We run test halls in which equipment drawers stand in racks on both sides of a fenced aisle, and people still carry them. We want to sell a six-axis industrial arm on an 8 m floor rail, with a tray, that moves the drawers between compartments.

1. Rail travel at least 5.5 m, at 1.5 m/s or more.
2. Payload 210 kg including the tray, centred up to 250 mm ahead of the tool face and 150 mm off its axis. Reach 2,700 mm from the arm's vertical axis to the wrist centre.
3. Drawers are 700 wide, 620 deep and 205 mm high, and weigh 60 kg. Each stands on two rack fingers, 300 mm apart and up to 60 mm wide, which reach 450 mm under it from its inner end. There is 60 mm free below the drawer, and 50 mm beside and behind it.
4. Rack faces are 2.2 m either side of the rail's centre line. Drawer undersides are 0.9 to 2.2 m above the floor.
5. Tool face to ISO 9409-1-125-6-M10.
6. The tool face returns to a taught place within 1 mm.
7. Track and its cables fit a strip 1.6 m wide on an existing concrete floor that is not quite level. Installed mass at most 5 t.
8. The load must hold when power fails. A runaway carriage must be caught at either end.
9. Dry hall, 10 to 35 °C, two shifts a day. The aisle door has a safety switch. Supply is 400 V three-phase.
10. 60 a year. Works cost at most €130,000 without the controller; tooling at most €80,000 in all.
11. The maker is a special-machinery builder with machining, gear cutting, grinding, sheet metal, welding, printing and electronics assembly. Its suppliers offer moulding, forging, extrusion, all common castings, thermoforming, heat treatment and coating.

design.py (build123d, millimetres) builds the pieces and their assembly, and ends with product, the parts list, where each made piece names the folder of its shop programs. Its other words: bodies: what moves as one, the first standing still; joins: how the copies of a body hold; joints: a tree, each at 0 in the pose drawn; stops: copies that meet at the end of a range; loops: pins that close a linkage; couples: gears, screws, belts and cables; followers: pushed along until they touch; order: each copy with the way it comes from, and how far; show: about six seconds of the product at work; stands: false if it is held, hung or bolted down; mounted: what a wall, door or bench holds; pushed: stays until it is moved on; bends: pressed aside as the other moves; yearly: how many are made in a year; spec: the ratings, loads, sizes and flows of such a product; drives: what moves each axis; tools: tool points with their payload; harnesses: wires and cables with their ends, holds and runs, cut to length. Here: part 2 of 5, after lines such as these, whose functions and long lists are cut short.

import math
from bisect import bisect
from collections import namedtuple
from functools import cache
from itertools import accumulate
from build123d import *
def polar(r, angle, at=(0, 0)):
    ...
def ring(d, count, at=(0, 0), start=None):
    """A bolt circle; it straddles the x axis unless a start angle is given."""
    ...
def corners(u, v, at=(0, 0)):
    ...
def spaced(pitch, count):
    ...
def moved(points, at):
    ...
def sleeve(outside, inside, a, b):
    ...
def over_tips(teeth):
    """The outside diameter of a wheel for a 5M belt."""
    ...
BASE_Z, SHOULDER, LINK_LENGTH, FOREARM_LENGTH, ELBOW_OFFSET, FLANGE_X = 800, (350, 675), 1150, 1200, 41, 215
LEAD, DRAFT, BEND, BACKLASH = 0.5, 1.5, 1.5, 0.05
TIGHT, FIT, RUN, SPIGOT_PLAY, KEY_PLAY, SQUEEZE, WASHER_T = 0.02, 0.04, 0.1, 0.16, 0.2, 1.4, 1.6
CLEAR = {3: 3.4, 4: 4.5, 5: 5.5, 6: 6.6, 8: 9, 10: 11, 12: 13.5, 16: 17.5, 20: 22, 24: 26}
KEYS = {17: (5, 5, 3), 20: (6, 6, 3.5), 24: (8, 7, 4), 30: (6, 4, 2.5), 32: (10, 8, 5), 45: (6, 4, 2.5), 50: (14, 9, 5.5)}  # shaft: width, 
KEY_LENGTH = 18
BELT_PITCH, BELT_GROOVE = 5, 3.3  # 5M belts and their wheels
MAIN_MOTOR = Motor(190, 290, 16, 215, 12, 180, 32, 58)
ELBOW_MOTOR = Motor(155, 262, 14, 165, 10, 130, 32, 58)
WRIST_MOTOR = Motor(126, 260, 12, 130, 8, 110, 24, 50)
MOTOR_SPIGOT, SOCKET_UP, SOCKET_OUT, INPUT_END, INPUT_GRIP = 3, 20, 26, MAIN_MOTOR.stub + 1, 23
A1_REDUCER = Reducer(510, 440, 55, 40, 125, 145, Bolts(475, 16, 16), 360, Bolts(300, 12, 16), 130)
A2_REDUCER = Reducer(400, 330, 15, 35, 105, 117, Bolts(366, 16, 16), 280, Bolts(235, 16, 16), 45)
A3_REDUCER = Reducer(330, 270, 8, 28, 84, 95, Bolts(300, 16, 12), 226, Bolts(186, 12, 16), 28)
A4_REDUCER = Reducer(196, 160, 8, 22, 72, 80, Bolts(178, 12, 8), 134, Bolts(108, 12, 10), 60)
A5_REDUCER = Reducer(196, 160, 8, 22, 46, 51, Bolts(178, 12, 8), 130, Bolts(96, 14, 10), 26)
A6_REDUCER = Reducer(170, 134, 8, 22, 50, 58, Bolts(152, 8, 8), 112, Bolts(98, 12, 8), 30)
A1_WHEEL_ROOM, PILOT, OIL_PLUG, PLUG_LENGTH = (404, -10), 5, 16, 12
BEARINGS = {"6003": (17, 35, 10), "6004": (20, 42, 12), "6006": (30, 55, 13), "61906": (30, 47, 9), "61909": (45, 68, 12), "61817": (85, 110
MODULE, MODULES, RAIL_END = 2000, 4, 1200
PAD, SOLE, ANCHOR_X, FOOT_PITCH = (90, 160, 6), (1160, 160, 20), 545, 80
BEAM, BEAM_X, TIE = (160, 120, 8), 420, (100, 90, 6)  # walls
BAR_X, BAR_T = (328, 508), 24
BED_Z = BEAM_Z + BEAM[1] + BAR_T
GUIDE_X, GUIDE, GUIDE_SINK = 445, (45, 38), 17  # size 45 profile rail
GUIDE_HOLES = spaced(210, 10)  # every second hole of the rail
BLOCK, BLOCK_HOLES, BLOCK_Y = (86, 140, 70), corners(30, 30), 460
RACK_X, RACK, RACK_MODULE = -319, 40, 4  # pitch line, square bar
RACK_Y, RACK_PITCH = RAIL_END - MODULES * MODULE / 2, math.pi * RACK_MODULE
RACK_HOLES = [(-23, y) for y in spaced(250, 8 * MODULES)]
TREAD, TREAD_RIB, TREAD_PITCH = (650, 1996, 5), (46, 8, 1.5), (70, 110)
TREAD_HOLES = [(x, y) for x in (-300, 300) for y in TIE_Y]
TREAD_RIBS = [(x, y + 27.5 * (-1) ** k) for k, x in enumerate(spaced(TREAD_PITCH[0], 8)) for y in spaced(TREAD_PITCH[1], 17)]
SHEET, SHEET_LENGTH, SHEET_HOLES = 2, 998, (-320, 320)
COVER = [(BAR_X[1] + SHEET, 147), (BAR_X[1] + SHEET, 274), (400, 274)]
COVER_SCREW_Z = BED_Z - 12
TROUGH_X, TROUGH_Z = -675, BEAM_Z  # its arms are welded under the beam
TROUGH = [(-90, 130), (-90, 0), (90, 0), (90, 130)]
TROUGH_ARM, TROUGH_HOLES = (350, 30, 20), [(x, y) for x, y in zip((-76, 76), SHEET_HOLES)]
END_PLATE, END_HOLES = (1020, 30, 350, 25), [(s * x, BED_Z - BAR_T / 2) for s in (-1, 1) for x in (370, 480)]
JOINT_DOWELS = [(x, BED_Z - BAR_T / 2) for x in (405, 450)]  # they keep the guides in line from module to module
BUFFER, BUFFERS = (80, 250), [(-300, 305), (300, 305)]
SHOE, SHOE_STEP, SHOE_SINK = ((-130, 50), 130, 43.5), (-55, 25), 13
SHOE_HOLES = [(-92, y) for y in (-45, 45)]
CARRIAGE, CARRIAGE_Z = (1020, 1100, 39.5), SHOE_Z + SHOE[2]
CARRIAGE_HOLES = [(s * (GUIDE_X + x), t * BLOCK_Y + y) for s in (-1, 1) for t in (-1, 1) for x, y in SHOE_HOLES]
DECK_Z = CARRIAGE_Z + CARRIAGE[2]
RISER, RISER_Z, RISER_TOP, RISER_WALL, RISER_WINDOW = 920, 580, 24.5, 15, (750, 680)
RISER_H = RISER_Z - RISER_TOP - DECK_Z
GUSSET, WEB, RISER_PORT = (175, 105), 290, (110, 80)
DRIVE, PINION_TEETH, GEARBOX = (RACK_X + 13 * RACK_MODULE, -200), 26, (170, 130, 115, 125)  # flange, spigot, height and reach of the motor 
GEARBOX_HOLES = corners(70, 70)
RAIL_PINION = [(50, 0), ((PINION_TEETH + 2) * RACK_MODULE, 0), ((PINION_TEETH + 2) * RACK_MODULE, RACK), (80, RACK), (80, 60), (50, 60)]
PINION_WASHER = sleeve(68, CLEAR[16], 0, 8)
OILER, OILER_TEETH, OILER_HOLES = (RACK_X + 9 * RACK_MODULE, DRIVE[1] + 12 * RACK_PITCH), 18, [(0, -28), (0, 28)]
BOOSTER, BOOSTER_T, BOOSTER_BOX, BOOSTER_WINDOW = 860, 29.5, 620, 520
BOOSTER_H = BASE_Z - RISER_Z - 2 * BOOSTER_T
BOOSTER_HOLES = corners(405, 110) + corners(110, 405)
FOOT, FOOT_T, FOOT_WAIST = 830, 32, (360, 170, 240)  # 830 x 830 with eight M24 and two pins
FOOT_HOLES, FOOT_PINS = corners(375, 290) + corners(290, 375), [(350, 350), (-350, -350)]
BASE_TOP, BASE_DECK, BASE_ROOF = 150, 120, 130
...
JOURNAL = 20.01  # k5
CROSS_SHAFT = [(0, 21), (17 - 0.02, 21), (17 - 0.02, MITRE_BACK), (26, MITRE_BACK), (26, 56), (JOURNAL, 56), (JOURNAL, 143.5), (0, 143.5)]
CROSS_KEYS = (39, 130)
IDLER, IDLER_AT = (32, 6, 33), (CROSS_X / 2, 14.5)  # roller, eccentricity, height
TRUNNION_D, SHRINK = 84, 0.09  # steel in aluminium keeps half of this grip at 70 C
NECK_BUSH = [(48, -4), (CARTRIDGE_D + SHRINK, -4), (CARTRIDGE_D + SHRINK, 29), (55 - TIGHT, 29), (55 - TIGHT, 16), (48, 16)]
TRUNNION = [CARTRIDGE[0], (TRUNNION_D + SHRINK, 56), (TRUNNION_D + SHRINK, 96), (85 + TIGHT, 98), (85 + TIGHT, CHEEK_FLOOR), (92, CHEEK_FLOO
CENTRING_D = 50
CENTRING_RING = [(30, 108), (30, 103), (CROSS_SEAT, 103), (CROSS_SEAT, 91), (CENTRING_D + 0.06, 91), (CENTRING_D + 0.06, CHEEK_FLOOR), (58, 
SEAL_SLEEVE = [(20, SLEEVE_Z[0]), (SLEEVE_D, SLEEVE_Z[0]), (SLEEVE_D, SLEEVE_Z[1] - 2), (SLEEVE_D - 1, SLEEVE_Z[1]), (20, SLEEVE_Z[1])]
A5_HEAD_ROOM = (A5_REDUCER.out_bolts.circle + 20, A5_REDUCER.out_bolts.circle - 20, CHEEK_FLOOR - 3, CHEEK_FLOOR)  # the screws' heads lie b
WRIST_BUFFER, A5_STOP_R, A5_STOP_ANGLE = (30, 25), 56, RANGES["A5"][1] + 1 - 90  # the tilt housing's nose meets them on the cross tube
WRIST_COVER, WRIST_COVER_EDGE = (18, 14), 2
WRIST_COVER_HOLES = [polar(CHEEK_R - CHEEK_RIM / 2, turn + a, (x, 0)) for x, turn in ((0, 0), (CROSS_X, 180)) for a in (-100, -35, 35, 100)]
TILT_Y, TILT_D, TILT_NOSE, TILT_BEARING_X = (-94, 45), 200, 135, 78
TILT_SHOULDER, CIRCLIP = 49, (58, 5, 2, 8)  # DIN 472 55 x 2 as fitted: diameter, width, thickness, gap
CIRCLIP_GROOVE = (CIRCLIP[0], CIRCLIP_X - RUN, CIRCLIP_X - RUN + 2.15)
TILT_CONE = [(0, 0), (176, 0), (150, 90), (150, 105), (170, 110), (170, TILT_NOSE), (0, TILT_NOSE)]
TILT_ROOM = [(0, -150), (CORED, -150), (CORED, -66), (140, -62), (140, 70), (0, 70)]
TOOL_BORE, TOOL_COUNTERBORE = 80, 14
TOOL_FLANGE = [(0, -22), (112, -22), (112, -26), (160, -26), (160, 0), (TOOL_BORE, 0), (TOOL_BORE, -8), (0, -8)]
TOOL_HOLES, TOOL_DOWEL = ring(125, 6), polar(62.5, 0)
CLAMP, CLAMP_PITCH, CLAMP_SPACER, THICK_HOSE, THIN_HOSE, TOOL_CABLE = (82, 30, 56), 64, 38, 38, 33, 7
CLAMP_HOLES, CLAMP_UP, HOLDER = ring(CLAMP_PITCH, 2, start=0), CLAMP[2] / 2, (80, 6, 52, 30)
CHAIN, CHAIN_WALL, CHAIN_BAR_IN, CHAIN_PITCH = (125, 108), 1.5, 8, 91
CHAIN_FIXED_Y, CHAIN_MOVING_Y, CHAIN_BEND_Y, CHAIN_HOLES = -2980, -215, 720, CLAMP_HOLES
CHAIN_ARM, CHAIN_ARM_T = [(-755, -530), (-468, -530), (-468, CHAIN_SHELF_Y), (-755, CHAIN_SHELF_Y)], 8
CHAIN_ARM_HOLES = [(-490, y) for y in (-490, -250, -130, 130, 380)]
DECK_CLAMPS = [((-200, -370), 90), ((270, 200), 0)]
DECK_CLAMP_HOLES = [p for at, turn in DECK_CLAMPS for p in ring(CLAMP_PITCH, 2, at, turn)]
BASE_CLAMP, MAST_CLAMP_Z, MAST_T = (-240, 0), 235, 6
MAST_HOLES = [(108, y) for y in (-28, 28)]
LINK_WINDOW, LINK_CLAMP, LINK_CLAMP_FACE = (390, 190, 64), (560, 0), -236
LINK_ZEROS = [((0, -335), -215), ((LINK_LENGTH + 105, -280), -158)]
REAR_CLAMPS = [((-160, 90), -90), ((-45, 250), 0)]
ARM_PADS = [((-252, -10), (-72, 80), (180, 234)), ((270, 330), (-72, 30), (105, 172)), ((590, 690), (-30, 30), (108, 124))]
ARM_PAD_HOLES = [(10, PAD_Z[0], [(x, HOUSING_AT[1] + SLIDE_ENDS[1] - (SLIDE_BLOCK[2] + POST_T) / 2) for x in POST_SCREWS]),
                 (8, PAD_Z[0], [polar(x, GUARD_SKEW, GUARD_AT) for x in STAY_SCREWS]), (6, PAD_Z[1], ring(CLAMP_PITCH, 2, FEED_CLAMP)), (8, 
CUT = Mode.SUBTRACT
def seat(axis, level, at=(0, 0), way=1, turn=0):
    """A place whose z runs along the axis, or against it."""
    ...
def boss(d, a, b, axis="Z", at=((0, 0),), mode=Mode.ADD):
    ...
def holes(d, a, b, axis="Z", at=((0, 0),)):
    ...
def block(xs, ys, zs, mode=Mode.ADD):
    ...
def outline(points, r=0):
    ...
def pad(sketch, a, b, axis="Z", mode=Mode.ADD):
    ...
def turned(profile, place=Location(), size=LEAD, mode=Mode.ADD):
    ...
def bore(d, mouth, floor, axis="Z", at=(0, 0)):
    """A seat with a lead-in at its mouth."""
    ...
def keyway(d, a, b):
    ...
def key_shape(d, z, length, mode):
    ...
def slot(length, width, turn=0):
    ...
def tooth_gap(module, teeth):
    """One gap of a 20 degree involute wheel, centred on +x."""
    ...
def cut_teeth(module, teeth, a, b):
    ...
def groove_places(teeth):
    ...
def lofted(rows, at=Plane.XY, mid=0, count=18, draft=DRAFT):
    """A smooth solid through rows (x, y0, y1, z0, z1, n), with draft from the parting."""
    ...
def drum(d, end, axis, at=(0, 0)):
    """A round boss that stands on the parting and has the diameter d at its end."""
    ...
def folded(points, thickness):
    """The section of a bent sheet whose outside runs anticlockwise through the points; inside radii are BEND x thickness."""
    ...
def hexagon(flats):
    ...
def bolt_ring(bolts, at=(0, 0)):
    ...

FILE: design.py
def input_shaft(r, motor_face, socket):
    """An input pinion whose keyed socket takes the motor's shaft."""
    mouth, end = motor_face + 5, motor_face + INPUT_END
    with BuildPart() as shaft:
        turned([(32, mouth), (socket, mouth), (socket, end + 6), (r.bore, end + 12), (r.bore, r.front - 20), (0, r.front - 20), (0, end), (32, end)])
        keyway(32, mouth, end)
        holes(CLEAR[8], end, r.front)
        holes(15, end + INPUT_GRIP, r.front)
    return shaft.part


def make_a2_input():
    return input_shaft(A2_REDUCER, -A2_REDUCER.rear - A2_PLATE[1], A2_INPUT_SEAL[0])


def make_a3_input():
    return input_shaft(A3_REDUCER, ARM_FACE - ARM_MOTOR_FACE, A3_SOCKET)


def make_a4_input():
    end = A4_SHAFT[3] - ARM_NOSE - INPUT_LENGTH
    with BuildPart() as hub:
        turned([(A4_SHAFT[0], A4_HUB[0]), (A4_REDUCER.bore, A4_HUB[0]), (A4_REDUCER.bore, 70), (34, 70), (34, end), (A4_SHAFT[0], end)])
        keyway(A4_SHAFT[0], A4_HUB[0], end)
        holes(6, -A4_REDUCER.bore, 0, "Y", [(0, A4_HUB[1])])
    return hub.part


def make_a5_input():
    start, shoulder = TILT_Y[1] - A5_REDUCER.rear - 3, CENTRING_RING[3][1]
    with BuildPart() as shaft:
        turned([(0, start), (A5_REDUCER.bore, start), (A5_REDUCER.bore, shoulder), (JOURNAL, shoulder), *CROSS_SHAFT[-2:]])
        key_shape(20, CROSS_KEYS[1], KEY_LENGTH, CUT)
        holes(6, CROSS_SHAFT[-1][1] - 16, CROSS_SHAFT[-1][1])
    return shaft.part


def make_a6_input():
    shoulder = TILT_BEARING_X + BEARINGS["6006"][2]
    with BuildPart() as shaft:
        turned([*CROSS_SHAFT[:3], (30.01, MITRE_BACK), (30.01, shoulder), (36, shoulder), (36, TILT_NOSE - 9), (30, TILT_NOSE - 9), (30, TILT_NOSE + 40), (0, TILT_NOSE + 40)])
        key_shape(17, CROSS_KEYS[0], KEY_LENGTH, CUT)
    return shaft.part


def make_mitre_gear(teeth, d, back):
    """Its apex is the origin and its hub points along z."""
    cone = MITRE_MODULE * teeth / math.sqrt(2)
    toe, hub = 0.74, 32 if teeth == MITRE_TEETH[0] else 48

    def heel(up, f=1):
        return f * (cone + up) * math.sqrt(2), f * (cone - up) / math.sqrt(2)

    tip, root = MITRE_MODULE, -1.8 * MITRE_MODULE
    back_cone = Plane((0, 0, cone * math.sqrt(2)), (1, 0, -1), (1, 0, 1))
    gap = back_cone * tooth_gap(MITRE_MODULE, teeth * math.sqrt(2)).outer_wire()
    cutter = Solid.make_loft([gap.transform_geometry(Matrix([[f, 0, 0, 0], [0, f, 0, 0], [0, 0, f, 0]])) for f in (toe - 0.08, 1.06)], True)
    with BuildPart() as gear:
        turned([(d, heel(root, toe)[1]), heel(root, toe), heel(tip, toe), heel(tip), heel(root), (hub, heel(root)[1]), (hub, back - 1), (d + 6, back - 1), (d + 6, back), (d, back)], size=0)
        add([Rot(0, 0, 360 * (k + 0.5) / teeth) * cutter for k in range(teeth)], mode=CUT)
        keyway(d, 0, back)
        if back == MITRE_LONG:
            holes(BEARINGS["6003"][1], 0, MITRE_BACK + BEARINGS["6003"][2])
        holes(6, -hub, 0, "Y", [(0, back - 5)])
    return gear.part


def make_pulley():
    over = over_tips(PULLEY_TEETH)
    a, b = PULLEY_Z
    with BuildPart() as pulley:
        turned([(20, a), (26, a), (26, a + 3), (60, a + 3), (60, a + 4.5), (over, a + 4.5), (over, b - 1.5), (60, b - 1.5), (60, b), (20, b)], size=0)
        holes(BELT_GROOVE, a + 4.5, b - 1.5, at=groove_places(PULLEY_TEETH))
        keyway(20, a, b)
    return pulley.part


def make_belt_tensioner():
    d, throw, high = IDLER
    with BuildPart() as tensioner:
        turned([(0, 0), (24, 0), (24, 9), (d, 9), (d, high - 1), (24, high - 1), (24, high), (0, high)], Pos(0, -throw))
        holes(CLEAR[6], 0, high)
    return tensioner.part


def make_belt(teeth, span, width):
    """It lies round two equal wheels, with a tooth at its +x end."""
    d, quarter, half = teeth * BELT_PITCH / math.pi, teeth * BELT_PITCH / 4, []
    for run in range(0, int(2 * quarter + span) + 1, BELT_PITCH):
        straight = min(max(run - quarter, 0), span)
        half.append(polar(d / 2 - 1.1, 90 * (run - straight) / quarter, (span / 2 - straight, 0)))
    with BuildPart() as belt:
        with BuildSketch():
            SlotCenterToCenter(span, d + 2.3)
            SlotCenterToCenter(span, d - 1.1, mode=CUT)
            with Locations(*half, *[(x, -y) for x, y in half if y > 1]):
                Circle(1.4)
        extrude(amount=width / 2, both=True)
    return belt.part


def guide_section(play=0):
    w, h = GUIDE[0] / 2 + play, GUIDE[1] + play
    side = [(w, 0), (w, 12), (w - 6, 18), (w - 6, 23 - play), (w, 29 - play), (w, h - 3), (w - 3, h)]
    return outline(side + [(-x, z) for x, z in side[::-1]])


def make_guide_rail():
    with BuildPart() as rail:
        pad(guide_section(), -MODULE / 2, MODULE / 2, "Y")
        holes(14, 0, GUIDE[1], at=[(0, y) for y in GUIDE_HOLES])
        holes(20, GUIDE[1] - GUIDE_SINK, GUIDE[1], at=[(0, y) for y in GUIDE_HOLES])
    return rail.part


def make_guide_block():
    w, length, h = BLOCK
    with BuildPart() as runner:
        block((-w / 2, w / 2), (20 - length / 2, length / 2 - 20), (10, h))
        block((1 - w / 2, w / 2 - 1), (-length / 2, length / 2), (10, h - 2))  # end caps with wipers
        pad(guide_section(FIT), -length, length, "Y", CUT)
        holes(10, h - 17, h, at=BLOCK_HOLES)
    return runner.part


def make_rack():
    m, lean, end = RACK_MODULE, math.tan(math.radians(20)), MODULES * MODULE / 2
    half = (RACK_PITCH / 2 + BACKLASH * m) / 2
    gap = [(m, -half - m * lean), (-1.25 * m, 1.25 * m * lean - half), (-1.25 * m, half - 1.25 * m * lean), (m, half + m * lean)]
    phase = (DRIVE[1] - RACK_Y) % RACK_PITCH
    teeth = [(x, phase + y + v) for y in spaced(RACK_PITCH, 2 * int(end / RACK_PITCH) - 2) for x, v in gap]
    with BuildPart() as rack:
        pad(Face(Wire.make_polygon([(m, -end), *teeth, (m, end), (m - RACK, end), (m - RACK, -end)]), [Pos(at) * Wire.make_circle(CLEAR[10] / 2) for at in RACK_HOLES]), 0, RACK)
    return rack.part


def make_gearbox_case():
    flange, spigot, high, reach = GEARBOX
    with BuildPart() as case:
        pad(outline(corners(flange / 2, flange / 2), 12), 0, 16)
        turned([(0, -70), (spigot - FIT, -70), (spigot - FIT, 0), (150, 0), (150, high + 70), (0, high + 70)])
        boss(112, 0, reach - 20, "X", [(0, high)])
        pad(outline(corners(95, 95, (0, high)), 16), reach - 26, reach, "X")
        bore(MAIN_MOTOR.spigot, reach, reach - 4, "X", (0, high))
        holes(50 + RUN, 40, reach, "X", [(0, high)])
        holes(12, reach - 26, reach, "X", ring(MAIN_MOTOR.circle, 4, (0, high)))
        holes(CLEAR[12], 0, 16, at=GEARBOX_HOLES)
        holes(78 + RUN, -70, high + 30)
    return case.part


def make_gearbox_output():
    end = BED_Z - DECK_Z
    with BuildPart() as shaft:
        turned([(0, end + 1), (50, end + 1), (50, end + 60), (78, end + 60), (78, GEARBOX[2] + 29.9), (0, GEARBOX[2] + 29.9)])
        key_shape(50, end + 30, 50, Mode.ADD)
        holes(16, end, end + 40)
    return shaft.part


def make_gearbox_input():
    with BuildPart() as shaft:
        turned([(32, 5), (50, 5), (50, GEARBOX[3] - 40.1), (0, GEARBOX[3] - 40.1), (0, 59), (32, 59)])
        keyway(32, 5, 59)
    return shaft.part


def make_oiler_axle():
    top = CARRIAGE_Z - BED_Z
    with BuildPart() as axle:
        turned([(0, 0), (24, 0), (24, 3.9), (12, 3.9), (12, 36.1), (24, 36.1), (24, top - 10), (0, top - 10)], size=0)
        pad(slot(80, 30, 90), top - 10, top)
        holes(CLEAR[8], top - 10, top, at=OILER_HOLES)
    return axle.part


def make_oiler_wheel():
    with BuildPart() as wheel:
        turned(sleeve((OILER_TEETH + 2) * RACK_MODULE, 12 + RUN, 4, 36), size=0)
        cut_teeth(RACK_MODULE, OILER_TEETH, 0, RACK)
    return wheel.part


def make_accumulator():
    d, length = ACCUMULATOR
    with BuildPart() as vessel:
        boss(d, 20, 20 + length)
        fillet(vessel.edges().filter_by(GeomType.CIRCLE), 0.38 * d)
        pad(hexagon(36), 0, 22)
        boss(20, -14, 0)
        boss(28, length, length + 34)  # gas valve
        holes(10, -14, 30)
    return vessel.part


def make_gauge():
    with BuildPart() as gauge:
        turned([(0, -12), (12, -12), (12, 0), (20, 0), (20, 8), (63, 8), (63, 34), (57, 34), (57, 32), (0, 32)])
    return gauge.part


# ---------------------------------------------------------------- rail
def hollow_section(w, h, wall):
    return outline(corners(w / 2, h / 2), 2 * wall) - outline(corners(w / 2 - wall, h / 2 - wall), wall)


def make_floor_pad():
    with BuildPart() as plate:
        pad(outline(corners(PAD[0] / 2, PAD[1] / 2), 8), 0, PAD[2])
        holes(CLEAR[20], 0, PAD[2], at=[(0, -FOOT_PITCH / 2)])
    return plate.part


def make_sole_plate():
    with BuildPart() as plate:
        pad(outline(corners(SOLE[0] / 2, SOLE[1] / 2), 10), 0, SOLE[2])
        holes(CLEAR[20], 0, SOLE[2], at=[(x, -FOOT_PITCH / 2) for x in (-ANCHOR_X, ANCHOR_X)])
        holes(16, 0, SOLE[2], at=[(x, FOOT_PITCH / 2) for x in (-ANCHOR_X, ANCHOR_X)])  # jack screws
    return plate.part


def make_rail_beam():
    with BuildPart() as beam:
        pad(hollow_section(*BEAM), -MODULE / 2, MODULE / 2, "Y")
    return beam.part


def make_cross_tie():
    with BuildPart() as tie:
        pad(hollow_section(*TIE), BEAM[0] / 2 - BEAM_X, BEAM_X - BEAM[0] / 2, "X")
        holes(6, 0, TIE[1], at=[(x, y) for x, y in TREAD_HOLES if y == 0])
    return tie.part


def make_guide_bar():
    with BuildPart() as bar:
        block(BAR_X, (-MODULE / 2, MODULE / 2), (BED_Z - BAR_T, BED_Z))
        holes(12, BED_Z - BAR_T, BED_Z, at=[(GUIDE_X, y) for y in GUIDE_HOLES])
        holes(10, BED_Z - BAR_T, BED_Z, at=[(-RACK_X - x, y) for x, y in RACK_HOLES if abs(y) < MODULE / 2])
        holes(6, BAR_X[1] - 16, BAR_X[1], "X", [(half + y, COVER_SCREW_Z) for half in spaced(MODULE / 2, 2) for y in SHEET_HOLES])
        for end in (-1, 1):
            holes(12, end * (MODULE / 2 - 32), end * MODULE / 2, "Y", END_HOLES[2:])
            holes(12, end * (MODULE / 2 - 27), end * MODULE / 2, "Y", JOINT_DOWELS)
    return bar.part


def make_trough_arm():
    length, w, h = TROUGH_ARM
    root = -BEAM_X - TROUGH_X
    with BuildPart() as arm:
        block((root - length, root), (-w / 2, w / 2), (-h, 0))
        holes(6, -h, 0, at=[(x, 0) for x, _ in TROUGH_HOLES] + CHAIN_HOLES)
    return arm.part


def make_tread_plate():
    (w, length, t), (long, wide, high) = TREAD, TREAD_RIB
    rib = Solid.make_loft([Pos(0, 0, z) * outline(corners(wide / 2 + high - z, long / 2 + high - z)).wire() for z in (0, high)], True)
    with BuildPart() as plate:
        block((-w / 2, w / 2), (-length / 2, length / 2), (0, t))
        add([Pos(x, y, t) * rib for x, y in TREAD_RIBS])
        add([Pos(x, y, 0) * rib for x, y in TREAD_RIBS], mode=CUT)
        holes(CLEAR[6], 0, t, at=TREAD_HOLES)
    return plate.part


def make_guide_cover():
    with BuildPart() as cover:
        pad(folded(COVER, SHEET), -SHEET_LENGTH / 2, SHEET_LENGTH / 2, "Y")
        holes(CLEAR[6], BAR_X[1], BAR_X[1] + SHEET, "X", [(y, COVER_SCREW_Z) for y in SHEET_HOLES])
    return cover.part


def make_trough():
    with BuildPart() as trough:
        pad(folded(TROUGH, SHEET), -SHEET_LENGTH / 2, SHEET_LENGTH / 2, "Y")
        holes(CLEAR[6], 0, SHEET, at=TROUGH_HOLES + [(x, SHEET_HOLES[1]) for x, _ in CHAIN_HOLES])
    return trough.part


def make_end_plate():
    w, low, high, t = END_PLATE
    with BuildPart() as plate:
        pad(outline(corners(w / 2, (high - low) / 2, (0, (high + low) / 2)), 15), 0, t)
        holes(CLEAR[12], 0, t, at=END_HOLES)
        holes(20, 0, t, at=BUFFERS)
    return plate.part


# ---------------------------------------------------------------- carriage
def make_block_shoe():
    xs, length, high = SHOE
    with BuildPart() as shoe:
        block(xs, (-length / 2, length / 2), (0, high))
        block((SHOE_STEP[0], xs[1]), (-length / 2, length / 2), (SHOE_STEP[1], high), CUT)  # the guide cover passes here
        holes(CLEAR[10], 0, high, at=BLOCK_HOLES)
        holes(18, SHOE_STEP[1] - SHOE_SINK, high, at=BLOCK_HOLES)
        holes(16, 0, high, at=SHOE_HOLES)
    return shoe.part


def make_carriage_plate():
    w, length, t = CARRIAGE
    with BuildPart() as plate:
        pad(outline(corners(w / 2, length / 2), 20), 0, t)
        bore(GEARBOX[1], t, 0, at=DRIVE)
        holes(12, 0, t, at=[(DRIVE[0] + x, DRIVE[1] + y) for x, y in GEARBOX_HOLES])
        holes(CLEAR[16], 0, t, at=CARRIAGE_HOLES)
        holes(8, 0, t, at=[(OILER[0] + x, OILER[1] + y) for x, y in OILER_HOLES] + CHAIN_ARM_HOLES)
        holes(6, 0, t, at=DECK_CLAMP_HOLES)
    return plate.part


def make_riser_side():
    with BuildPart() as plate:
        block((-RISER / 2, RISER / 2), (0, RISER_H), (0, RISER_WALL))
        pad(Pos(DECK_CLAMPS[0][0][1], RISER_PORT[1] / 2 + 16) * slot(*RISER_PORT), 0, RISER_WALL, mode=CUT)  # cable port
    return plate.part


def make_riser_gusset():
    with BuildPart() as plate:
        pad(outline([(0, 0), (GUSSET[0], 0), (GUSSET[1], RISER_H), (0, RISER_H)]), -RISER_WALL / 2, RISER_WALL / 2)
    return plate.part


def make_riser_web():
    with BuildPart() as plate:
        block((-WEB / 2, WEB / 2), (0, RISER_H), (-RISER_WALL / 2, RISER_WALL / 2))
    return plate.part


def make_riser_top():
    with BuildPart() as plate:
        pad(outline(corners(RISER / 2, RISER / 2)), 0, RISER_TOP)
        pad(outline(corners(RISER_WINDOW[0] / 2, RISER_WINDOW[1] / 2), 30), 0, RISER_TOP, mode=CUT)
        holes(20, 0, RISER_TOP, at=BOOSTER_HOLES)
        holes(40, 0, RISER_TOP, at=[p for p in CARRIAGE_HOLES if abs(p[1]) < RISER / 2])  # for the driver
    return plate.part


def make_rail_pinion():
    with BuildPart() as pinion:
        turned(RAIL_PINION)
        cut_teeth(RACK_MODULE, PINION_TEETH, 0, RACK)  # straight teeth
        keyway(50, 0, RAIL_PINION[-1][1])
    return pinion.part


def make_end_washer():
    with BuildPart() as washer:
        turned(PINION_WASHER)
    return washer.part


def foot_outline(grow=0):
    half, (waist, inner, outer) = FOOT / 2, FOOT_WAIST
    quarter = [(waist, inner), (half, outer), (half, half - 70), (half - 70, half), (outer, half), (inner, waist)]
    shape = outline([Vector(p).rotate(Axis.Z, 90 * k) for k in range(4) for p in quarter], 30)
    return Face(shape.wire().offset_2d(grow)) if grow else shape.face()


def make_booster_foot():
    with BuildPart() as plate:
        pad(outline(corners(BOOSTER / 2, BOOSTER / 2), 60), 0, BOOSTER_T)
        pad(outline(corners(BOOSTER_WINDOW / 2, BOOSTER_WINDOW / 2), 60), 0, BOOSTER_T, mode=CUT)
        holes(CLEAR[20], 0, BOOSTER_T, at=BOOSTER_HOLES)
    return plate.part


def make_booster_wall():
    with BuildPart() as plate:
        block((-BOOSTER_BOX / 2, BOOSTER_BOX / 2 - RISER_WALL), (0, BOOSTER_H), (0, RISER_WALL))
        for x in (-130, 130):  # pockets for a fork lift
            pad(outline(corners(80, 30, (x, 50)), 15), 0, RISER_WALL, mode=CUT)
    return plate.part


def make_booster_top():
    with BuildPart() as plate:
        pad(foot_outline(), 0, BOOSTER_T)
        pad(outline(corners(BOOSTER_WINDOW / 2, BOOSTER_WINDOW / 2), 60), 0, BOOSTER_T, mode=CUT)
        holes(24, 0, BOOSTER_T, at=FOOT_HOLES)
        holes(20, 0, BOOSTER_T, at=FOOT_PINS)
    return plate.part


# ---------------------------------------------------------------- base and A1
@cache
def base_skin():
    w, h = TUNNEL[0] / 2, TUNNEL[1]
    with BuildPart() as skin:
        loft([foot_outline(), Pos(0, 0, FOOT_T + 2) * foot_outline(-1)], ruled=True)
        pad(outline([(-w - 4, 0), (w + 4, 0), (w, h), (-w, h)]), TUNNEL_X, -300, "X")
        turned([(0, 0), (POST_D + 36, 0), (POST_D + 26, BASE_TOP - 12), (POST_D + 6, BASE_TOP), (POST_D, POST_TOP - 8), (POST_D - 20, POST_TOP), (0, POST_TOP)], Pos(*POST), 0)  # zeroing post
        turned(BASE_BODY, size=0)
    return skin.part


@cache
def base_core():
    with BuildPart() as core:
        turned(BASE_ROOM, size=0)
        pad(outline(corners(TUNNEL_BORE[0] / 2, TUNNEL_BORE[1] / 2, (0, TUNNEL_Z)), 20), TUNNEL_X - 30, -280, "X")
    return core.part


def make_base():
    r = A1_REDUCER
    with BuildPart() as base:
        add(base_skin())
        add(base_core(), mode=CUT)
        bore(r.carrier, BASE_TOP, BASE_TOP - PILOT)
        holes(CLEAR[16], BASE_DECK, BASE_TOP, at=bolt_ring(r.out_bolts))
        holes(6, BASE_DECK, BASE_TOP, at=ring(CLAMP_PITCH, 2, BASE_CLAMP))
        holes(STOP_THREAD, BASE_ROOF, BASE_TOP, at=A1_STOPS)
        holes(CLEAR[24], 0, FOOT_T, at=FOOT_HOLES)
        holes(50, FOOT_T, FOOT_T + 2, at=FOOT_HOLES)
        holes(20, 0, FOOT_T + 2, at=FOOT_PINS)
        holes(8, TUNNEL_X, TUNNEL_X + 22, "X", TUNNEL_HOLES)
        with Locations(*[Rot(0, 0, half + a) * seat("X", SKIRT_R - 7, (0, SKIRT_SCREW_Z)) for half in (0, 180) for a in SKIRT_SCREWS]):
            Cylinder(3, 14, mode=CUT)
    return base.part


def make_a1_guard():
    with BuildPart() as guard:
        with BuildSketch(Plane.XZ.rotated((0, 0, -SKIRT_ARC / 2))):
            Polygon((SKIRT_R, SKIRT_Z[0]), (SKIRT_R + SHEET, SKIRT_Z[0]), (SKIRT_R + SHEET, SKIRT_Z[1]), (SKIRT_R, SKIRT_Z[1]), align=None)
        revolve(axis=Axis.Z, revolution_arc=SKIRT_ARC)
        with Locations(*[Rot(0, 0, a) * seat("X", SKIRT_R, (0, SKIRT_SCREW_Z)) for a in SKIRT_SCREWS]):
            Cylinder(CLEAR[6] / 2, 10, mode=CUT)
    return guard.part


def make_stop_dog():
    x = DOG_HOLES[0][0]
    with BuildPart() as dog:
        pad(outline(DOG + [(-y, z) for y, z in DOG[::-1]], 3), x - DOG_T / 2, x + DOG_T / 2, "X")
        holes(CLEAR[16], 0, DOG[1][1], at=DOG_HOLES)
    return dog.part


def make_trailing_ring():
    (outside, inside, t), (reach, angle) = TRAILING_RING, TRAILING_LUG
    flank = [polar(r, angle, polar(DOG[-1][0], angle - 90)) for r in (inside / 2, reach)]  # the dog's side lies flat on it
    with BuildPart() as part:
        with BuildSketch() as sketch:
            Circle(outside / 2)
            add(outline([(x, -y) for x, y in flank] + flank[::-1]))
            fillet([v for v in sketch.vertices() if v.X > 0], 4)
            Circle(inside / 2, mode=CUT)
        extrude(amount=t)
    return part.part


def make_centre_gear():
    with BuildPart() as gear:
        turned(CENTRE_GEAR)
        cut_teeth(A1_MODULE, A1_TEETH[0], 0, A1_FACE)
        holes(CLEAR[8], 0, A1_FACE, at=CENTRE_GEAR_HOLES)
    return gear.part


def make_a1_pinion():
    with BuildPart() as pinion:
        turned(A1_PINION)
        cut_teeth(A1_MODULE, A1_TEETH[1], 0, A1_PINION[2][1])
        keyway(32, 0, A1_PINION[-1][1])
    return pinion.part


def make_motor_washer():
    with BuildPart() as washer:
        turned(MOTOR_WASHER)
    return washer.part

def make_a1_motor_plate():
    d, t = A1_PLATE
    with BuildPart() as plate:
        boss(d, 0, t)
        turned(sleeve(*A1_PLATE_SPIGOT[:2], -A1_PLATE_SPIGOT[2], 0), size=0)
        bore(CABLE_TUBE_D, t, 0)
        bore(ELBOW_MOTOR.spigot, t, t - 4, at=A1_MOTOR)
        bore(A1_PINION_WAY, t - 4, 0, at=A1_MOTOR)
        holes(ELBOW_MOTOR.screw, 0, t, at=A1_MOTOR_HOLES)
        holes(CLEAR[8], 0, t, at=A1_PLATE_HOLES)
        holes(5, 0, t, at=CABLE_TUBE_HOLES)
        holes(8, 0, t, at=MAST_HOLES)
        holes(OIL_PLUG, 0, t, at=[A1_FILLER])
    return plate.part


def make_cable_tube():
    with BuildPart() as tube:
        turned(CABLE_TUBE)
        holes(CLEAR[5], 0, 8, at=CABLE_TUBE_HOLES)
    return tube.part


# ---------------------------------------------------------------- column and A2
@cache
def column_skin():
    with BuildPart() as skin:
        pad(outline(TAIL, 55), TAIL_Y - TAIL_T / 2, TAIL_Y + TAIL_T / 2, "Y")
        fillet([edge for side in skin.faces().filter_by(Plane.XZ) for edge in side.edges()], 16)
        add(lofted(COLUMN_ROWS, COLUMN_PLANE, count=24))
        drum(SHOULDER_DRUM, COLUMN_FACE, "Y", SHOULDER)
        turned([(0, 0), (104, 0), (96, TAIL_Y - TAIL_FACE), (0, TAIL_Y - TAIL_FACE)], seat("Y", TAIL_Y, PIVOT, -1), 0)
        drum(HOSE_PORT_D[1], HOSE_PORT_FACE, "Y", HOSE_PORT)
        for stop in A2_STOPS:
            drum(STOP_LUG, A2_STOP_FACE, "Y", stop)
        for d, face, at in [(A2_REDUCER.outside + 14, COLUMN_FACE, SHOULDER), (STOP_D + 6, A2_STOP_FACE, A2_STOPS[1])]:  # the body's flank gives way to flange and buffer
            turned([(0, 0), (d, 0), (d + 3, 50), (0, 50)], seat("Y", face - 3, at, -1, 7), 0, CUT)
        d, t = COLUMN_FLANGE
        turned([(0, COLUMN_Z), (A1_SEAT_D, COLUMN_Z), (A1_SEAT_D, COLUMN_Z + 2), (d, COLUMN_Z + 2), (d, COLUMN_Z + t), (0, COLUMN_Z + t + 20)], size=0)
        boss(POST_D, COLUMN_Z + 2, COLUMN_Z + t, at=[POST])
        block((POST[0] - POST_D / 2, POST[0] + POST_D / 2), (d / 2 - 20, POST[1]), (COLUMN_Z + 2, COLUMN_Z + t))
    return skin.part


@cache
def column_core():
    """The room inside, with its ways out: the foot, the A2 bore, the mouth and the motor well."""
    with BuildPart() as well:
        pad(outline(WELL, 30), WELL_Z, 940)
        fillet(well.edges().group_by(Axis.Z)[0], WELL_FILLET)
    with BuildPart() as core:
        add(lofted(COLUMN_ROOM, COLUMN_PLANE))
        holes(SHOULDER_DRUM - 10, -200, COLUMN_WALL, "Y", [SHOULDER])
        boss(A2_REDUCER.outside - 8, COLUMN_WALL, COLUMN_WALL + 12, "Y", [SHOULDER])
        boss(A1_REDUCER.body + 6, COLUMN_Z + 20, COLUMN_Z + 86)
        boss(A1_REDUCER.body - 8, COLUMN_Z - 80, COLUMN_Z + 21)
        drum(A2_REDUCER.body - 12, COLUMN_FACE - 60, "Y", SHOULDER)
        drum(MOUTH[0], 300, "Y", MOUTH[1])
        add(well.part)
        drum(HOSE_PORT_D[0] - 2, HOSE_PORT_FACE - 40, "Y", HOSE_PORT)
    return core.part


def make_column():
    with BuildPart() as column:
        add(column_skin())
        add(column_core(), mode=CUT)
        bore(A1_REDUCER.body, COLUMN_Z, COLUMN_Z + 22)
        holes(16, COLUMN_Z, COLUMN_Z + 36, at=bolt_ring(A1_REDUCER.bolts))
        holes(A2_REDUCER.outside + 6, COLUMN_FACE - 4, COLUMN_FACE, "Y", [SHOULDER])
        holes(STOP_D + 4, A2_STOP_FACE - 4, A2_STOP_FACE, "Y", A2_STOPS)
        bore(A2_REDUCER.body, COLUMN_FACE, COLUMN_WALL + 2, "Y", SHOULDER)
        holes(16, COLUMN_FACE, COLUMN_WALL + 1, "Y", bolt_ring(A2_REDUCER.bolts, SHOULDER))
        bore(PIVOT_SEAT[0], TAIL_FACE, TAIL_FACE + PIVOT_SEAT[1], "Y", PIVOT)
        holes(STOP_THREAD, A2_STOP_FACE, A2_STOP_FACE + 38, "Y", A2_STOPS)  # the lower one runs through
        holes(10, COLUMN_Z, COLUMN_Z + 30, at=[POST])
        holes(6, HOSE_PORT_FACE, HOSE_PORT_FACE + 18, "Y", ring(CLAMP_PITCH, 2, HOSE_PORT, 0))
    return column.part


def make_a2_motor_plate():
    d, t = A2_PLATE
    with BuildPart() as plate:
        boss(d, 0, t)
        bore(MAIN_MOTOR.spigot, t, t - 4)
        bore(A2_INPUT_SEAL[1], t - 4, 3)
        holes(A2_INPUT_SEAL[1] - 8, 0, t)
        holes(12, t - 24.5, t, at=ring(MAIN_MOTOR.circle, 4))  # blind: there is oil behind
        holes(CLEAR[8], 0, t, at=A2_PLATE_HOLES)
    return plate.part


# ---------------------------------------------------------------- link arm
LINK_LUGS = [(CRANK, 84, LINK_FACES[0], -314), (LINK_STOPS[0], STOP_LUG, LINK_FACES[0], -297), (LINK_STOPS[1], STOP_LUG, LINK_FACES[1], -246)]


def lug_outline(at, d):
    """A lug's rounded nose, widening toward the parting."""
    with BuildSketch() as lug:
        with Locations(at):
            Circle(d / 2)
        if at[1]:
            side = math.copysign(1, at[1])
            a, b = polar(d / 2, side * 20, at), polar(d / 2, side * 160, at)
            spread = (abs(a[1]) - 130) * math.tan(math.radians(20))
            add(outline([a, b, (b[0] - spread, side * 130), (a[0] + spread, side * 130)]))
    return lug.sketch


@cache
def link_skin():
    with BuildPart() as skin:
        add(lofted(LINK_ROWS, count=40))
        for x, d, face in zip(HUB_X, LINK_HUBS, LINK_FACES):
            boss(d, LINK_BACK, face, "Y", [(x, 0)])
        for at, d, face, back in LINK_LUGS:
            pad(lug_outline(at, d), face, back, "Y")
        boss(CLAMP[0] + 8, LINK_CLAMP_FACE, LINK_CLAMP_FACE - 14, "Y", [LINK_CLAMP])
        for at, z in LINK_ZEROS:
            turned([(0, 0), (30, 0), (40, -40), (0, -40)], seat("Z", z, at, math.copysign(1, z)), 0)
    return skin.part


@cache
def link_core():
    with BuildPart() as core:
        add(lofted(LINK_ROOM))
        for x, d, floor in zip(HUB_X, LINK_POCKETS, LINK_FLOORS):
            boss(d, LINK_BACK - 70, floor - 2, "Y", [(x, 0)])
        turned([(0, -262), (330, -262), (384, -272), (384, -355), (330, -375), (0, -375)], seat("Y", 0, turn=20), 0)
        pad(Pos(LINK_WINDOW[0], 0) * slot(*LINK_WINDOW[1:]), -300, -170, "Y")
    return core.part


def make_link_arm():
    with BuildPart() as link:
        add(link_skin())
        add(link_core(), mode=CUT)
        for k, r in enumerate((A2_REDUCER, A3_REDUCER)):
            hub, face, floor = (HUB_X[k], 0), LINK_FACES[k], LINK_FLOORS[k]
            bore(r.carrier, face, face - PILOT, "Y", hub)
            holes(LINK_RELIEFS[k], face, face - 12, "Y", [hub])
            holes(CLEAR[16], face, floor, "Y", bolt_ring(r.out_bolts, hub))
            turned(sleeve(r.out_bolts.circle + 28, r.out_bolts.circle - 28, floor - 3, floor), seat("Y", 0, hub, turn=5), 0, CUT)
            holes(OIL_PLUG, face, floor - 3, "Y", HUB_PLUGS[k])
            holes(6, LINK_BACK, LINK_BACK + 14, "Y", [(hub[0] + x, z) for x, z in HUB_COVER_HOLES[k]])
            bore(STOP_SEAT[0], face, face - STOP_SEAT[1], "Y", LINK_STOPS[k])
            holes(STOP_THREAD, face, face - 37, "Y", [LINK_STOPS[k]])
        bore(PIN_D, LINK_FACES[0], LINK_FACES[0] - CRANK_SEAT, "Y", CRANK)
        holes(16, LINK_FACES[0], LINK_FACES[0] - CRANK_SEAT - 31, "Y", [CRANK])
        holes(6, LINK_CLAMP_FACE, LINK_CLAMP_FACE - 30, "Y", ring(CLAMP_PITCH, 2, LINK_CLAMP))
        for at, z in LINK_ZEROS:
            holes(10, z, z - math.copysign(15, z), at=[at])
    return link.part


def hub_cover(k):
    with BuildPart() as cover:
        boss(LINK_HUBS[k], 0, HUB_COVER_T)
        holes(CLEAR[6], 0, HUB_COVER_T, at=HUB_COVER_HOLES[k])
        if k == 0:
            holes(HOSE_PORT_D[0], 0, HUB_COVER_T)
            holes(6, 0, HUB_COVER_T, at=CLAMP_HOLES)
    return cover.part


def make_shoulder_cover():
    return hub_cover(0)


def make_elbow_cover():
    return hub_cover(1)


def make_stop_pin():
    with BuildPart() as pin:
        turned(STOP_SLEEVE)
    return pin.part


# ---------------------------------------------------------------- balancer
def eye_outline(d, neck, width):
    with BuildSketch() as eye:
        Circle(d / 2)
        Rectangle(width, neck, align=(Align.CENTER, Align.MIN))
        fillet([v for v in eye.vertices() if 0 < v.Y < neck - 1], 11)
    return eye.sketch


def nipple_seat(d):
    return Rot(0, 0, NIPPLE_ANGLE) * seat("Y", d / 2)


def grease_hole(d):
    turned([(0, 0), (6, 0), (6, -10), (GREASE_WAY, -10), (GREASE_WAY, -d / 2), (0, -d / 2)], nipple_seat(d), 0, CUT)


def make_rear_eye():
    with BuildPart() as eye:
        pad(eye_outline(REAR_EYE_D, BOTTOM[0][1], 70), -EYE_W / 2, EYE_W / 2)
        bore(BUSH_D, EYE_W / 2, -EYE_W / 2)
        grease_hole(REAR_EYE_D)
    return eye.part


def make_rod_eye():
    with BuildPart() as eye:
        pad(eye_outline(ROD_EYE_D, ROD_EYE_NECK, 44), -EYE_W / 2, EYE_W / 2)
        bore(BUSH_D, EYE_W / 2, -EYE_W / 2)
        grease_hole(ROD_EYE_D)
        holes(20, ROD_EYE_NECK - STUD_IN - 8, ROD_EYE_NECK, "Y")
    return eye.part


def make_cylinder_bottom():
    with BuildPart() as bottom:
        turned(BOTTOM)
    return bottom.part


def make_cylinder_barrel():
    end = BARREL_Z[1]
    with BuildPart() as barrel:
        turned([*sleeve(*BARREL, *BARREL_Z)[:3], (GLAND_BORE, end), (BARREL[1], end - BARREL_LEAD)], size=0)  # lead-in for the piston's seal
        holes(VENT[0], 0, BARREL[0], "X", [(0, VENT[1])])  # vents and drains the room behind the piston
    return barrel.part


def manifold_outline():
    with BuildSketch() as sketch:
        Circle(MANIFOLD[1] / 2)
        Rectangle(MANIFOLD[0], MANIFOLD_END)
        fillet([v for v in sketch.vertices() if abs(v.X) < MANIFOLD[1] / 2], 11)
    return sketch.sketch


def make_manifold():
    (length, w, t), (d, z) = MANIFOLD, GALLERY
    ports = [(-ACCUMULATOR_X, 0), (ACCUMULATOR_X, 0)]
    with BuildPart() as manifold:
        pad(manifold_outline(), 0, t)
        bore(GLAND_BORE, t, 0)
        holes(6, t - 18, t, at=GLAND_HOLES)
        holes(d, -length / 2, length / 2, "X", [(0, z)])
        for end in (-1, 1):
            holes(OIL_PLUG, end * length / 2, end * (length / 2 - 18), "X", [(0, z)])
        holes(20, 0, z + d, at=ports)
        holes(12, -w / 2, d, "Y", [(GAUGE_X, z)])
    return manifold.part


def make_gland():
    with BuildPart() as gland:
        turned(GLAND)
        turned(sleeve(GLAND_BORE, *GLAND_GROOVE), size=0, mode=CUT)
        holes(*ROD_GROOVE)
        holes(CLEAR[6], 0, 16, at=GLAND_HOLES)
    return gland.part


def make_piston():
    with BuildPart() as piston:
        turned(PISTON)
        turned(sleeve(BARREL[1], *PISTON_SEAL), size=0, mode=CUT)
        holes(20, PISTON_LENGTH - STUD_IN - 8, PISTON_LENGTH)  # blind, so that no oil passes
    return piston.part


def make_piston_rod():
    with BuildPart() as rod:
        boss(ROD_D, 0, ROD_LENGTH)
        holes(20, 0, 40)
        holes(20, ROD_LENGTH - 40, ROD_LENGTH)
        for s in (1, -1):  # spanner flats: the cylinder unscrews from its eye
            block((s * ROD_FLATS[0] / 2, s * ROD_D), (-ROD_D, ROD_D), (ROD_LENGTH - ROD_FLATS[1], ROD_LENGTH), CUT)
    return rod.part


def make_pivot_pin():
    with BuildPart() as pin:
        turned(PIVOT_PIN)
        holes(16, PIVOT_PIN[0][1], PIVOT_PIN[0][1] + 40)
        holes(16, PIVOT_PIN[-1][1] - 40, PIVOT_PIN[-1][1])
    return pin.part


def make_crank_pin():
    with BuildPart() as pin:
        turned(CRANK_PIN)
    return pin.part


# ---------------------------------------------------------------- forearm
def pad_outline(xs, ys):
    (x0, x1), (y0, y1) = xs, ys
    return outline([(x0, 0), (x0 + 5, y0), (x1 - 5, y0), (x1, 0), (x1 - 5, y1), (x0 + 5, y1)])


@cache
def forearm_skin():
    with BuildPart() as skin:
        add(lofted(ARM_ROWS, ARM_PLANE))
        drum(ELBOW_DRUM, ARM_FACE, "Y", ELBOW)
        drum(MOTOR_PAD, ARM_MOTOR_FACE, "Y", ELBOW)
        for stop in A3_STOPS:
            drum(STOP_LUG, ARM_FACE, "Y", stop)
        for xs, ys, zs in ARM_PADS:
            pad(pad_outline(xs, ys), *zs)
    return skin.part


@cache
def forearm_core():
    with BuildPart() as core:
        add(lofted(ARM_ROOM, ARM_PLANE))
        boss(A3_REDUCER.bolts.circle + 16, ARM_FACE + 33, ARM_FACE + 50, "Y", [ELBOW])
        boss(NOSE_BORE[1] - 6, 640, ARM_NOSE + 80, "X")
        boss(56, BULKHEAD[0] - 5, BULKHEAD[1] + 5, "X")
        pad(slot(*BELT_CASE, 90), ARM_REAR - 70, BULKHEAD[0], "X")
    return core.part


def make_forearm():
    r = A3_REDUCER
    with BuildPart() as arm:
        add(forearm_skin())
        block((ARM_REAR, ARM_NOSE), (-300, 300), (-300, 300), Mode.INTERSECT)
        add(forearm_core(), mode=CUT)
        bore(NOSE_BORE[0], ARM_NOSE, ARM_NOSE - 10, "X")
        holes(10, ARM_NOSE - 26, ARM_NOSE, "X", bolt_ring(NOSE_BOLTS))
        bore(BEARINGS["61909"][1] - TIGHT, BULKHEAD[0], BULKHEAD[0] + BEARINGS["61909"][2], "X")
        holes(8, ARM_REAR, ARM_REAR + 20, "X", REAR_HOLES)
        holes(8, ARM_REAR, ARM_REAR + 14, "X", REAR_DOWELS)
        bore(r.body, ARM_FACE, ARM_FACE + r.rear + 1, "Y", ELBOW)
        bore(A3_INPUT_SEAL[1], ARM_FACE + r.rear + 1, -60, "Y", ELBOW)
        holes(12, ARM_FACE, ARM_FACE + 40, "Y", bolt_ring(r.bolts, ELBOW))
        bore(ELBOW_MOTOR.spigot, ARM_MOTOR_FACE, ARM_MOTOR_FACE - 4, "Y", ELBOW)
        holes(A3_SOCKET + 9, 60, ARM_MOTOR_FACE, "Y", [ELBOW])
        holes(10, 60, ARM_MOTOR_FACE, "Y", ring(ELBOW_MOTOR.circle, 4, ELBOW, 0))
        holes(STOP_THREAD, ARM_FACE, ARM_FACE + 28, "Y", A3_STOPS)
        holes(OIL_PLUG, -120, 120, "Y", ARM_PLUGS)
        for d, z, points in ARM_PAD_HOLES:
            holes(d, z - 20, z, at=points)
    return arm.part


def make_rear_plate():
    w, h, t = REAR_PLATE
    with BuildPart() as plate:
        pad(outline(corners(h / 2, w / 2), 62), 0, t)
        for (y, z), turn in REAR_CLAMPS:  # ears for the harness
            pad(Pos(z, y) * Rot(0, 0, turn) * outline(corners(80, 22, (-36, 0)), 12), 0, t)
            holes(6, 0, t, at=ring(CLAMP_PITCH, 2, (z, y), turn))
        bore(WRIST_MOTOR.spigot, t, t - 4)
        holes(SHAFT_WAY, 0, t)
        for x in (-MOTOR_PITCH, MOTOR_PITCH):
            pad(Pos(x, 0) * slot(*MOTOR_SEAT), t - 4, t, mode=CUT)
            holes(PINION_WAY, 0, t, at=[(x, 0)])
        for x in spaced(MOTOR_PITCH, 3):
            holes(8, 0, t, at=ring(WRIST_MOTOR.circle, 4, (x, 0)))
        holes(CLEAR[8], 0, t, at=[(z, y) for y, z in REAR_HOLES])
        holes(8, 0, t, at=[(z, y) for y, z in REAR_DOWELS])
        holes(COLLAR_RECESS[0], 0, COLLAR_RECESS[1], at=[REAR_DOWELS[1][::-1]])
    return plate.part


def make_motor_spacer():
    m = WRIST_MOTOR
    with BuildPart() as spacer:
        pad(outline(corners(m.square / 2, m.square / 2), 12), 0, MOTOR_SPACER)
        boss(m.spigot - SPIGOT_PLAY, -MOTOR_SPIGOT, 0)
        bore(m.spigot, MOTOR_SPACER, MOTOR_SPACER - 4)
        holes(SHAFT_WAY, -MOTOR_SPIGOT, MOTOR_SPACER)
        holes(CLEAR[8], 0, MOTOR_SPACER, at=ring(m.circle, 4))
    return spacer.part


def belt_wheel(profile, d, set_screws, flanged=True):
    with BuildPart() as wheel:
        turned(profile)
        if flanged:
            turned(sleeve(WHEEL_D + 2, TRACK_D, *TRACK), size=0, mode=CUT)
        holes(BELT_GROOVE, 0, WRIST_FACE, at=groove_places(WRIST_TEETH))
        keyway(d, 0, max(z for _, z in profile))
        holes(6, -40, 0, "Y", [(0, z) for z in set_screws])
    return wheel.part


def make_a4_wheel():
    return belt_wheel(A4_WHEEL, A4_SHAFT[0], [SET_SCREW_Z])


def make_a5_wheel():
    return belt_wheel(A5_WHEEL, A5_SHAFT[0], [SET_SCREW_Z])


def make_wrist_pinion():
    return belt_wheel(WRIST_PINION, WRIST_MOTOR.shaft, PINION_SET_SCREWS, flanged=False)


def make_coupling_sleeve():
    with BuildPart() as coupling:
        turned(COUPLING)
        keyway(WRIST_MOTOR.shaft, 0, COUPLING_LENGTH)
        width, high, sunk = KEYS[A6_SHAFT[0]]
        block((sunk - high - KEY_PLAY - A6_SHAFT[0] / 2, 0), (-width / 2, width / 2), (0, COUPLING_LENGTH), CUT)
        holes(6, -30, 0, "Y", [(0, COUPLING_SET_SCREW)])
    return coupling.part


def long_shaft(outside, inside, rear, front, keys):
    with BuildPart() as shaft:
        turned(sleeve(outside, inside, rear, front), size=0)
        for z in keys:
            key_shape(outside, z, KEY_LENGTH, CUT)
    return shaft.part


def make_a4_shaft():
    return long_shaft(*A4_SHAFT)


def make_a5_shaft():
    return long_shaft(*A5_SHAFT)


def make_a6_shaft():
    return long_shaft(*A6_SHAFT)


# ---------------------------------------------------------------- wrist
def make_wrist_input_housing():
    with BuildPart() as housing:
        turned(INPUT_HOUSING)
        holes(CLEAR[10], 0, INPUT_LENGTH, at=bolt_ring(NOSE_BOLTS))
        holes(8, INPUT_LENGTH - 24, INPUT_LENGTH, at=bolt_ring(A4_REDUCER.bolts))
        holes(10, 102, 120, "Y", [(0, A4_ZERO_Z)])
    return housing.part


def cheek_outline(inset=0):
    """Two round ends and a hollow waist."""
    half, r = -CROSS_X / 2, CHEEK_R - inset
    rise = math.sqrt((CHEEK_R + CHEEK_WAIST) ** 2 - half ** 2)
    x, y = polar(r, math.degrees(math.atan2(rise, -half)))
    with BuildSketch() as cheek:
        with BuildLine():
            ThreePointArc((x, -y), (r, 0), (x, y))
            ThreePointArc((CROSS_X - x, y), (CROSS_X - r, 0), (CROSS_X - x, -y))
            for s in (1, -1):
                ThreePointArc((x, s * y), (-half, s * (rise - CHEEK_WAIST - inset)), (CROSS_X - x, s * y))
        make_face()
    return cheek.sketch


A5_STOPS = [Pos(CROSS_X, 0, 0) * Rot(0, s * A5_STOP_ANGLE, 0) * seat("X", A5_STOP_R) for s in (1, -1)]


@cache
def fork_skin():
    with BuildPart() as skin:
        add(lofted(NECK_ROWS, count=10))
        turned(CROSS_TUBE, seat("Y", 0, (CROSS_X, 0)), 0)
        for stop in A5_STOPS:
            turned([(0, 0), (46, 0), (80, 8), (0, 8)], stop, 0, CUT)
        for s in (1, -1):
            pad(cheek_outline(), s * CHEEK_IN, s * CHEEK_OUT, "Y")
            boss(A5_REDUCER.carrier, s * CHEEK_PAD, s * CHEEK_IN, "Y")
    return skin.part


def fork_core():
    with BuildPart() as core:
        boss(CORED, -CHEEK_OUT - 60, CHEEK_OUT + 60, "Y", [(CROSS_X, 0)])
        boss(CORED - 4, FORK_REAR - 60, CROSS_X, "X")
    return core.part


def make_wrist_fork():
    cross = (CROSS_X, 0)
    with BuildPart() as fork:
        add(fork_skin())
        block((FORK_REAR - 20, FORK_REAR), (-100, 100), (-100, 100), CUT)
        bore(CARTRIDGE_D, FORK_REAR, CROSS_X - 20, "X")
        add(fork_core(), mode=CUT)
        holes(10, FORK_REAR, FORK_REAR + 27, "X", bolt_ring(A4_REDUCER.out_bolts))
        for s in (1, -1):
            pad(cheek_outline(CHEEK_RIM), s * CHEEK_FLOOR, s * CHEEK_OUT, "Y", CUT)
            holes(5, s * (CHEEK_OUT - 16), s * CHEEK_OUT, "Y", WRIST_COVER_HOLES)
            bore(CARTRIDGE_D, s * CHEEK_FLOOR, s * 20, "Y", cross)
            holes(6, s * CHEEK_PAD, s * CHEEK_FLOOR, "Y", moved(CARTRIDGE_HOLES, cross))
            holes(6, s * CHEEK_IN, s * CHEEK_FLOOR, "Y", [(IDLER_AT[0], -s * IDLER_AT[1])])
        bore(BEARINGS["61817"][1] - TIGHT, -CHEEK_FLOOR, BEARINGS["61817"][2] - CHEEK_FLOOR, "Y")
        holes(100, -CHEEK_FLOOR, -CHEEK_PAD, "Y")
        bore(CENTRING_D, CHEEK_FLOOR, CHEEK_PAD - 1, "Y")
        holes(CLEAR[10], CHEEK_PAD, CHEEK_FLOOR, "Y", bolt_ring(A5_REDUCER.out_bolts))
        turned(sleeve(*A5_HEAD_ROOM), seat("Y", 0, turn=5), 0, CUT)
        holes(10, 44, 70, at=[cross])
        with Locations(*A5_STOPS):
            Cylinder(4, 40, mode=CUT)
    return fork.part


def make_wrist_cover():
    high, room = WRIST_COVER
    with BuildPart() as cover:
        pad(cheek_outline(), 0, high)
        fillet(cover.edges().group_by(Axis.Z)[-1], WRIST_COVER_EDGE)
        pad(cheek_outline(CHEEK_RIM), 0, room, mode=CUT)
        holes(CLEAR[5], 0, high, at=WRIST_COVER_HOLES)
    return cover.part


def make_bearing_cartridge():
    with BuildPart() as cartridge:
        turned(CARTRIDGE)
        holes(CLEAR[6], CHEEK_FLOOR, CHEEK_OUT, at=CARTRIDGE_HOLES)
    return cartridge.part


def make_trunnion():
    with BuildPart() as trunnion:
        turned(TRUNNION)
    return trunnion.part


def make_cross_shaft():
    with BuildPart() as shaft:
        turned(CROSS_SHAFT)
        for d, z in zip((17, 20), CROSS_KEYS):
            key_shape(d, z, KEY_LENGTH, CUT)
        holes(6, CROSS_SHAFT[-1][1] - 16, CROSS_SHAFT[-1][1])
    return shaft.part


def make_neck_bush():
    with BuildPart() as bush:
        turned(NECK_BUSH)
    return bush.part


def make_centring_ring():
    with BuildPart() as part:
        turned(CENTRING_RING)
    return part.part


def make_bearing_spacer():
    with BuildPart() as spacer:
        turned(BEARING_SPACER)
    return spacer.part


def make_seal_sleeve():
    with BuildPart() as part:
        turned(SEAL_SLEEVE)
    return part.part


@cache
def tilt_skin():
    with BuildPart() as skin:
        boss(TILT_D, *TILT_Y, "Y")
        fillet(skin.edges().sort_by(Axis.Y)[0], 24)
        turned(TILT_CONE, seat("X", 0), 0)
    return skin.part

def make_tilt_housing():
    with BuildPart() as housing:
        add(tilt_skin())
        turned(TILT_ROOM, seat("Y", 0), 0, CUT)
        holes(TILT_D + 4, TILT_Y[1], 100, "Y")
        bore(A5_REDUCER.body, TILT_Y[1], TILT_Y[1] - 9, "Y")
        holes(8, TILT_Y[1] - 24, TILT_Y[1], "Y", bolt_ring(A5_REDUCER.bolts))
        bore(TRUNNION_D, TILT_Y[0], -60, "Y")
        bore(A6_REDUCER.body, TILT_NOSE, TILT_NOSE - 9, "X")
        bore(BEARINGS["6006"][1] - TIGHT, TILT_NOSE - 9, TILT_BEARING_X, "X")
        holes(TILT_SHOULDER, 50, TILT_BEARING_X, "X")
        holes(*CIRCLIP_GROOVE, "X")
        holes(8, TILT_NOSE - 22, TILT_NOSE, "X", bolt_ring(A6_REDUCER.bolts))
        holes(10, -90, -70, "Y", [A6_ZERO])
    return housing.part


def make_tool_flange():
    with BuildPart() as flange:
        turned(TOOL_FLANGE)
        holes(CLEAR[8], -26, 0, at=bolt_ring(A6_REDUCER.out_bolts))
        holes(TOOL_COUNTERBORE, -10, 0, at=bolt_ring(A6_REDUCER.out_bolts))
        holes(10, -21, 0, at=TOOL_HOLES)
        holes(10, -12, 0, at=[TOOL_DOWEL])
    return flange.part


# ---------------------------------------------------------------- cable ways and connector box
def make_hose_clamp(d):
    w, length, h = CLAMP
    with BuildPart() as clamp:
        pad(slot(w, length), 0, h)
        holes(d, -length, length, "Y", [(0, CLAMP_UP)])
        holes(CLEAR[6], 0, h, at=CLAMP_HOLES)
    return clamp.part


def make_conduit_holder():
    flange, t, d, length = HOLDER
    with BuildPart() as holder:
        turned([(THICK_HOSE, 0), (flange, 0), (flange, t), (d, t), (d, length), (THICK_HOSE, length)], size=1.5)
        holes(CLEAR[6], 0, t, at=CLAMP_HOLES)
    return holder.part


CHAIN_Z = (TROUGH_Z + SHEET, DECK_Z + CHAIN_ARM_T)
CHAIN_R = (CHAIN_Z[1] - CHAIN_Z[0]) / 2
CHAIN_LENGTH = 2 * CHAIN_BEND_Y - CHAIN_FIXED_Y - CHAIN_MOVING_Y + math.pi * CHAIN_R


def chain_point(s, out):
    """The (y, z) that lies s along the chain from the fixed clamp, and outside its middle line."""
    lower, r = CHAIN_BEND_Y - CHAIN_FIXED_Y, CHAIN_R
    bent = min(max(s - lower, 0), math.pi * r)
    y, z = polar(r + out, math.degrees(bent / r) - 90, (CHAIN_BEND_Y, CHAIN_Z[0] + CHAIN[1] / 2 + r))
    return y - abs(s - lower - bent), z


def make_energy_chain():
    w, h, t = CHAIN[0] / 2, CHAIN[1] / 2, CHAIN_WALL
    bar = h - CHAIN_BAR_IN
    count = round(CHAIN_LENGTH / CHAIN_PITCH)
    pitch = (CHAIN_LENGTH - 50) / count
    links = [25 + pitch * k for k in range(count)]
    edges = [[chain_point(s + u, side * v) for s in links for u, v in ((0, h - 12), (6, h), (pitch - 6, h))] for side in (1, -1)]
    bars = [outline([chain_point(s + pitch / 2 + u, side * v) for u, v in ((-20, bar), (20, bar), (20, bar - t), (-20, bar - t))]).face() for s in links for side in (1, -1)]
    with BuildPart() as chain:
        for side in (1, -1):
            pad(outline(edges[0] + edges[1][::-1]), side * w, side * (w - t), "X")
        pad(Sketch(bars), t / 2 - w, w - t / 2, "X")
        for y, z in zip((CHAIN_FIXED_Y, CHAIN_MOVING_Y), CHAIN_Z):  # end lugs
            block((-w, w), (y - 20, y + 70), (z, z + t))
            holes(CLEAR[6], z, z + t, at=[(x, y) for x, _ in CHAIN_HOLES])
    return chain.part


def make_chain_arm():
    with BuildPart() as plate:
        pad(outline(CHAIN_ARM, 15), 0, CHAIN_ARM_T)
        holes(CLEAR[8], 0, CHAIN_ARM_T, at=CHAIN_ARM_HOLES)
        holes(6, 0, CHAIN_ARM_T, at=[(TROUGH_X + x, CHAIN_MOVING_Y) for x, _ in CHAIN_HOLES])
    return plate.part
